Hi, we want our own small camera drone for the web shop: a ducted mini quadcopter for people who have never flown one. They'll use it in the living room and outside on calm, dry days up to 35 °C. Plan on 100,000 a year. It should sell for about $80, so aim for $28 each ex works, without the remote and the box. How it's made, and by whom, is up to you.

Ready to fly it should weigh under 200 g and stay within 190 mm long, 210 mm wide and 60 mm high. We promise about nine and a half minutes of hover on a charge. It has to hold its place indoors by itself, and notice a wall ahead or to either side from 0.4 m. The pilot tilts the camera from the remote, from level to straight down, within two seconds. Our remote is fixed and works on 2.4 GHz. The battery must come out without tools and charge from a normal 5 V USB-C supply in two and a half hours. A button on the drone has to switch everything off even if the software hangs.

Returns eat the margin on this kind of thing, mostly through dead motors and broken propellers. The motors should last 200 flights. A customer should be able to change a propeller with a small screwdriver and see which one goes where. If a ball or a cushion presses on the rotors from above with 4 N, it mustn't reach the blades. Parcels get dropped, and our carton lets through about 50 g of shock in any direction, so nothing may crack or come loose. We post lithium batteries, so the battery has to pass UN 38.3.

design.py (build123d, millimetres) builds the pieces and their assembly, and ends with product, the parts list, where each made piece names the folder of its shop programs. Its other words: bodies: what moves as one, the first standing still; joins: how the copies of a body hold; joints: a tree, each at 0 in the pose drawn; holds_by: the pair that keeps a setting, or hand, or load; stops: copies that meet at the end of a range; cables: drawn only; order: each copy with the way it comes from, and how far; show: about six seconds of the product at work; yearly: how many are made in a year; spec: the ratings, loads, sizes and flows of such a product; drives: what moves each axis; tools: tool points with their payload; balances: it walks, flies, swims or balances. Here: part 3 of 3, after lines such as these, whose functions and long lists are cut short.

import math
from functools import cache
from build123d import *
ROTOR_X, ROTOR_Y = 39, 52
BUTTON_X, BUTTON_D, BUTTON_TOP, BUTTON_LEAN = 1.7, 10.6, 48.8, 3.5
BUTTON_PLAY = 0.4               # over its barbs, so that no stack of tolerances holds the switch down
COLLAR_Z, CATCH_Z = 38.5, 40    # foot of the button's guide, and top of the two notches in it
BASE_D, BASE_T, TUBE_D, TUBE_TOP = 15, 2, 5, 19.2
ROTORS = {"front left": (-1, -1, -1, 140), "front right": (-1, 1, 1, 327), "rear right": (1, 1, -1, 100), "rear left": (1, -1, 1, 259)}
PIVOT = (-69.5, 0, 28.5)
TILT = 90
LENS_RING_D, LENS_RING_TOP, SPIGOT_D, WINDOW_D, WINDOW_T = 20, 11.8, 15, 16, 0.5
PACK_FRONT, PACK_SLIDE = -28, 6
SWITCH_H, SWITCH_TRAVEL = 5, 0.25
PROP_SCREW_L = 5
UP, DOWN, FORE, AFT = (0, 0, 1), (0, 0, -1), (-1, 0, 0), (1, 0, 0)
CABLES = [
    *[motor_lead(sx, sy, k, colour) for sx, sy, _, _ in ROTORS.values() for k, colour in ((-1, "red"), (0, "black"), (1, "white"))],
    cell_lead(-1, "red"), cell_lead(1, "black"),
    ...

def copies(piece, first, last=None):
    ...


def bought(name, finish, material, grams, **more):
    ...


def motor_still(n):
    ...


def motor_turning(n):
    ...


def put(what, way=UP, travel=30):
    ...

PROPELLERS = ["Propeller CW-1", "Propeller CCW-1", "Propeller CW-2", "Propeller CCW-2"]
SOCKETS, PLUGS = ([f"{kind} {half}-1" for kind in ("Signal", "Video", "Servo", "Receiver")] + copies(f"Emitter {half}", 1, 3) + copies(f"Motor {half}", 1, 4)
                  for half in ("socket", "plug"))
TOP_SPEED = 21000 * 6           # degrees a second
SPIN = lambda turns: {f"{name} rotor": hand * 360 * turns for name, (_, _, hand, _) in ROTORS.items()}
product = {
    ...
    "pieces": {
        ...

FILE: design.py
        "Motor socket": bought("wire-to-board socket, 3-way, 2 mm pitch, 6 A a contact", "white plastic", "PA6", 0.2),
        "Motor plug": bought("wire-to-board plug, 3-way, 2 mm pitch, 6 A a contact, keyed", "#e8e2d0 plastic", "PA6", 0.15),
        "Battery plug": bought("two-blade battery plug for board mounting, 25 A", "black plastic", "PA6", 1),
        "Battery socket": bought("two-blade battery socket, 25 A", "black plastic", "PA6", 0.7),
        "USB socket": bought("USB Type-C socket, 6 pins, 5 V 3 A", "steel", "stainless steel 304", 0.5),
        "Cell": bought("lithium-polymer pouch cell 3.7 V 1800 mAh 15C, 11 x 26 x 68, with 25 A protection circuit and 100k thermistor", "aluminium", "aluminium 1050-H14", 36),
        "Screw": {"bought": "TAPPING 1.4x4"},
        "Motor screw": {"bought": "ISO7045 M1.6x3"},               # bought with a nylon locking patch, which is not drawn
        "Propeller screw": bought("pan head screw M1.4 x 5, cross recess, nylon locking patch", "blackened steel", "cold-heading steel C10C", 0.09,
                                  threads=[{"male": True, "d": 1.4, "pitch": 0.3, "from": [0, 0, 0], "to": [0, 0, -PROP_SCREW_L]}]),
    },
    "bodies": {
        # The battery counts with the airframe; with both grips pressed it slides 6 mm aft and drops off
        "airframe": ["Lower frame-1"],
        **{f"{name} propeller": motor_turning(n) + [PROPELLERS[n - 1]] + copies("Propeller screw", 2 * n - 1, 2 * n) for n, name in enumerate(ROTORS, 1)},
        "camera": ["Camera front-1", "Camera back-1", "Lens ring-1", "Lens window-1", "Camera module-1", "Tilt servo-1", "Tilt damper-1", *copies("Screw", 17, 18)],
        "button": ["Power button-1", "Switch plunger-1"],
    },
    "joins": [
        ["Icon panel-1", "Upper shell-1", "glue"], ["Light guide-1", "Upper shell-1", "glue"], ["Tilt servo-1", "Camera back-1", "glue"],
        *[[piece, "Lower frame-1", "snap"] for piece in copies("Strut cover", 1, 4) + ["Battery lid-1"]],
        *[[piece, "Upper shell-1", "snap"] for piece in copies("Guard", 1, 2)],
        ["Power button-1", "Upper shell-1", "snap"], ["Servo output-1", "Lower frame-1", "press"],
        ["Tilt damper-1", "Camera back-1", "glue"], ["Heat sink-1", "Video module-1", "glue"], ["Barometer foam-1", "Main board-1", "glue"],
        ["Lens ring-1", "Camera front-1", "glue"], ["Lens window-1", "Lens ring-1", "glue"], ["Camera module-1", "Camera front-1", "glue"],
        *[[piece, "Main board-1", "solder"] for piece in ["Switch-1", "Aerial-1", "Battery plug-1", *SOCKETS]],
        *[[plug, socket, "press"] for plug, socket in zip(PLUGS, SOCKETS)],
        *[[piece, "Belly cover-1", "glue"] for piece in ("Flow camera-1", "Infrared emitter-1", "Infrared receiver-1")],
        *[[piece, "Lower frame-1", "glue"] for piece in copies("Infrared emitter", 2, 3)],
        ["Battery socket-1", "Charger board-1", "solder"], ["USB socket-1", "Charger board-1", "solder"], ["Aerial-2", "Video module-1", "solder"],
        ["Cell pad-1", "Cell-1", "glue"], ["Cell pad-2", "Cell-1", "glue"], ["Cell shield-1", "Battery lid-1", "glue"],
        ["Battery lid-1", "Battery case-1", "weld"],               # ultrasonic; the ribs are drawn with their energy directors melted down
    ],
    "joints": [
        *[{"name": f"{name} rotor", "type": "hinge", "on": "airframe", "moves": f"{name} propeller", "at": [sx * ROTOR_X, sy * ROTOR_Y, TUBE_TOP - 1], "axis": [0, 0, 1]}
          for name, (sx, sy, _, _) in ROTORS.items()],
        {"name": "camera tilt", "type": "hinge", "on": "airframe", "moves": "camera", "at": list(PIVOT), "axis": [0, -1, 0], "range": [0, TILT]},
        {"name": "power", "type": "slide", "on": "airframe", "moves": "button", "at": [BUTTON_X, 0, (COLLAR_Z + BUTTON_TOP) / 2], "axis": [0, 0, -1], "range": [-BUTTON_PLAY, SWITCH_TRAVEL],
         "holds_by": ["Switch plunger-1", "Switch-1"]},
    ],
    "stops": [{"joint": "power", "at": -BUTTON_PLAY, "between": ["Power button-1", "Upper shell-1"]},
              {"joint": "power", "at": SWITCH_TRAVEL, "between": ["Switch plunger-1", "Switch-1"]}],
    # Rotors: 1.27 mNm for each ampere over 0.25 A of losses, 0.175 ohm with bridge and leads; 3.8 A running and 5.1 A peak
    # A hover asks 3.3 mNm and 2.8 A at 15,300 rpm. On 3.7 V a rotor reaches 21,000 rpm, where it takes 6.1 mNm and lifts 0.77 N
    "drives": [*[{"joint": f"{name} rotor", "by": [f"Motor stator-{n}", f"Motor magnet-{n}"], "rated": 0.0045, "peak": 0.0061, "speed": TOP_SPEED} for n, name in enumerate(ROTORS, 1)],
               {"joint": "camera tilt", "by": ["Servo output-1", "Tilt servo-1"], "rated": 0.01, "peak": 0.02, "speed": 60}],
    "tools": [{"on": "Lens window-1", "at": [PIVOT[0] - LENS_RING_TOP, 0, PIVOT[2]], "payload_kg": 0}],
    "balances": True,
    "cables": CABLES,
    "order": [
        {"put": ["Lower frame-1"]},
        *[put(motor_still(n) + motor_turning(n)) for n in range(1, 5)],
        put(copies("Motor screw", 1, 12), DOWN, 12),
        put(copies("Strut cover", 1, 4)),
        put(copies("Infrared emitter", 2, 3)),
        {"group": "belly", "steps": [{"put": ["Belly cover-1"]}, put(["Infrared receiver-1"]), put(["Flow camera-1", "Infrared emitter-1"])]},
        put(["@belly"], DOWN), put(copies("Screw", 15, 16)),
        {"group": "electronics", "steps": [{"put": ["Main board-1"]}, put(["Switch-1", "Switch plunger-1", "Aerial-1"]), put(SOCKETS), put(["Battery plug-1"], DOWN),
                                           put(["Barometer foam-1"])]},
        put(["@electronics"]), put(copies("Screw", 9, 12)), put(PLUGS),
        put(["Video module-1"]), put(copies("Screw", 13, 14)), put(["Aerial-2", "Heat sink-1"]),
        {"group": "head", "steps": [{"put": ["Camera front-1"]}, put(["Camera module-1"], AFT), put(["Tilt servo-1", "Servo output-1"], AFT), put(["Camera back-1"], AFT),
                                    put(copies("Screw", 17, 18), AFT), put(["Lens ring-1"], FORE), put(["Lens window-1"], FORE), put(["Tilt damper-1"], (0, 1, 0))]},
        put(["@head"], UP, 35),
        {"group": "top", "steps": [{"put": ["Upper shell-1"]}, put(["Light guide-1"], DOWN)]},
        put(["@top"], UP, 40), put(copies("Screw", 1, 8) + copies("Screw", 21, 28), DOWN), put(["Power button-1", "Icon panel-1"]),
        put(PROPELLERS), put(copies("Propeller screw", 1, 8)), put(copies("Guard", 1, 2)),
        # The cell's leads are soldered to the charger board on the bench, and the two go into the case together
        {"group": "battery", "steps": [{"put": ["Battery case-1"]},
                                       {"group": "charger", "steps": [{"put": ["Charger board-1"]}, put(["Battery socket-1", "USB socket-1"])]},
                                       {"group": "cell", "steps": [{"put": ["Cell-1"]}, put(["Cell pad-1"], DOWN), put(["Cell pad-2"])]},
                                       {"group": "lid", "steps": [{"put": ["Battery lid-1"]}, put(["Cell shield-1"], DOWN)]},
                                       put(["@charger", "@cell"]), put(copies("Screw", 19, 20)), put(["@lid"])]},
        {"put": ["@battery"], "path": [[PACK_SLIDE, 0, 0], [0, 0, -30]]},
    ],
    "show": [{"move": {"power": SWITCH_TRAVEL}, "seconds": 0.3}, {"move": {"power": 0}, "seconds": 0.3},
             {"move": SPIN(2), "seconds": 1.2},
             {"move": {**SPIN(8), "camera tilt": TILT}, "seconds": 2, "steady": True},
             {"move": {**SPIN(14), "camera tilt": 0}, "seconds": 2, "steady": True}],
    "spec": {"size": [160, 185, 50], "grams": 150, "volts": 3.7, "watts": 33, "run_hours": 0.16},
}
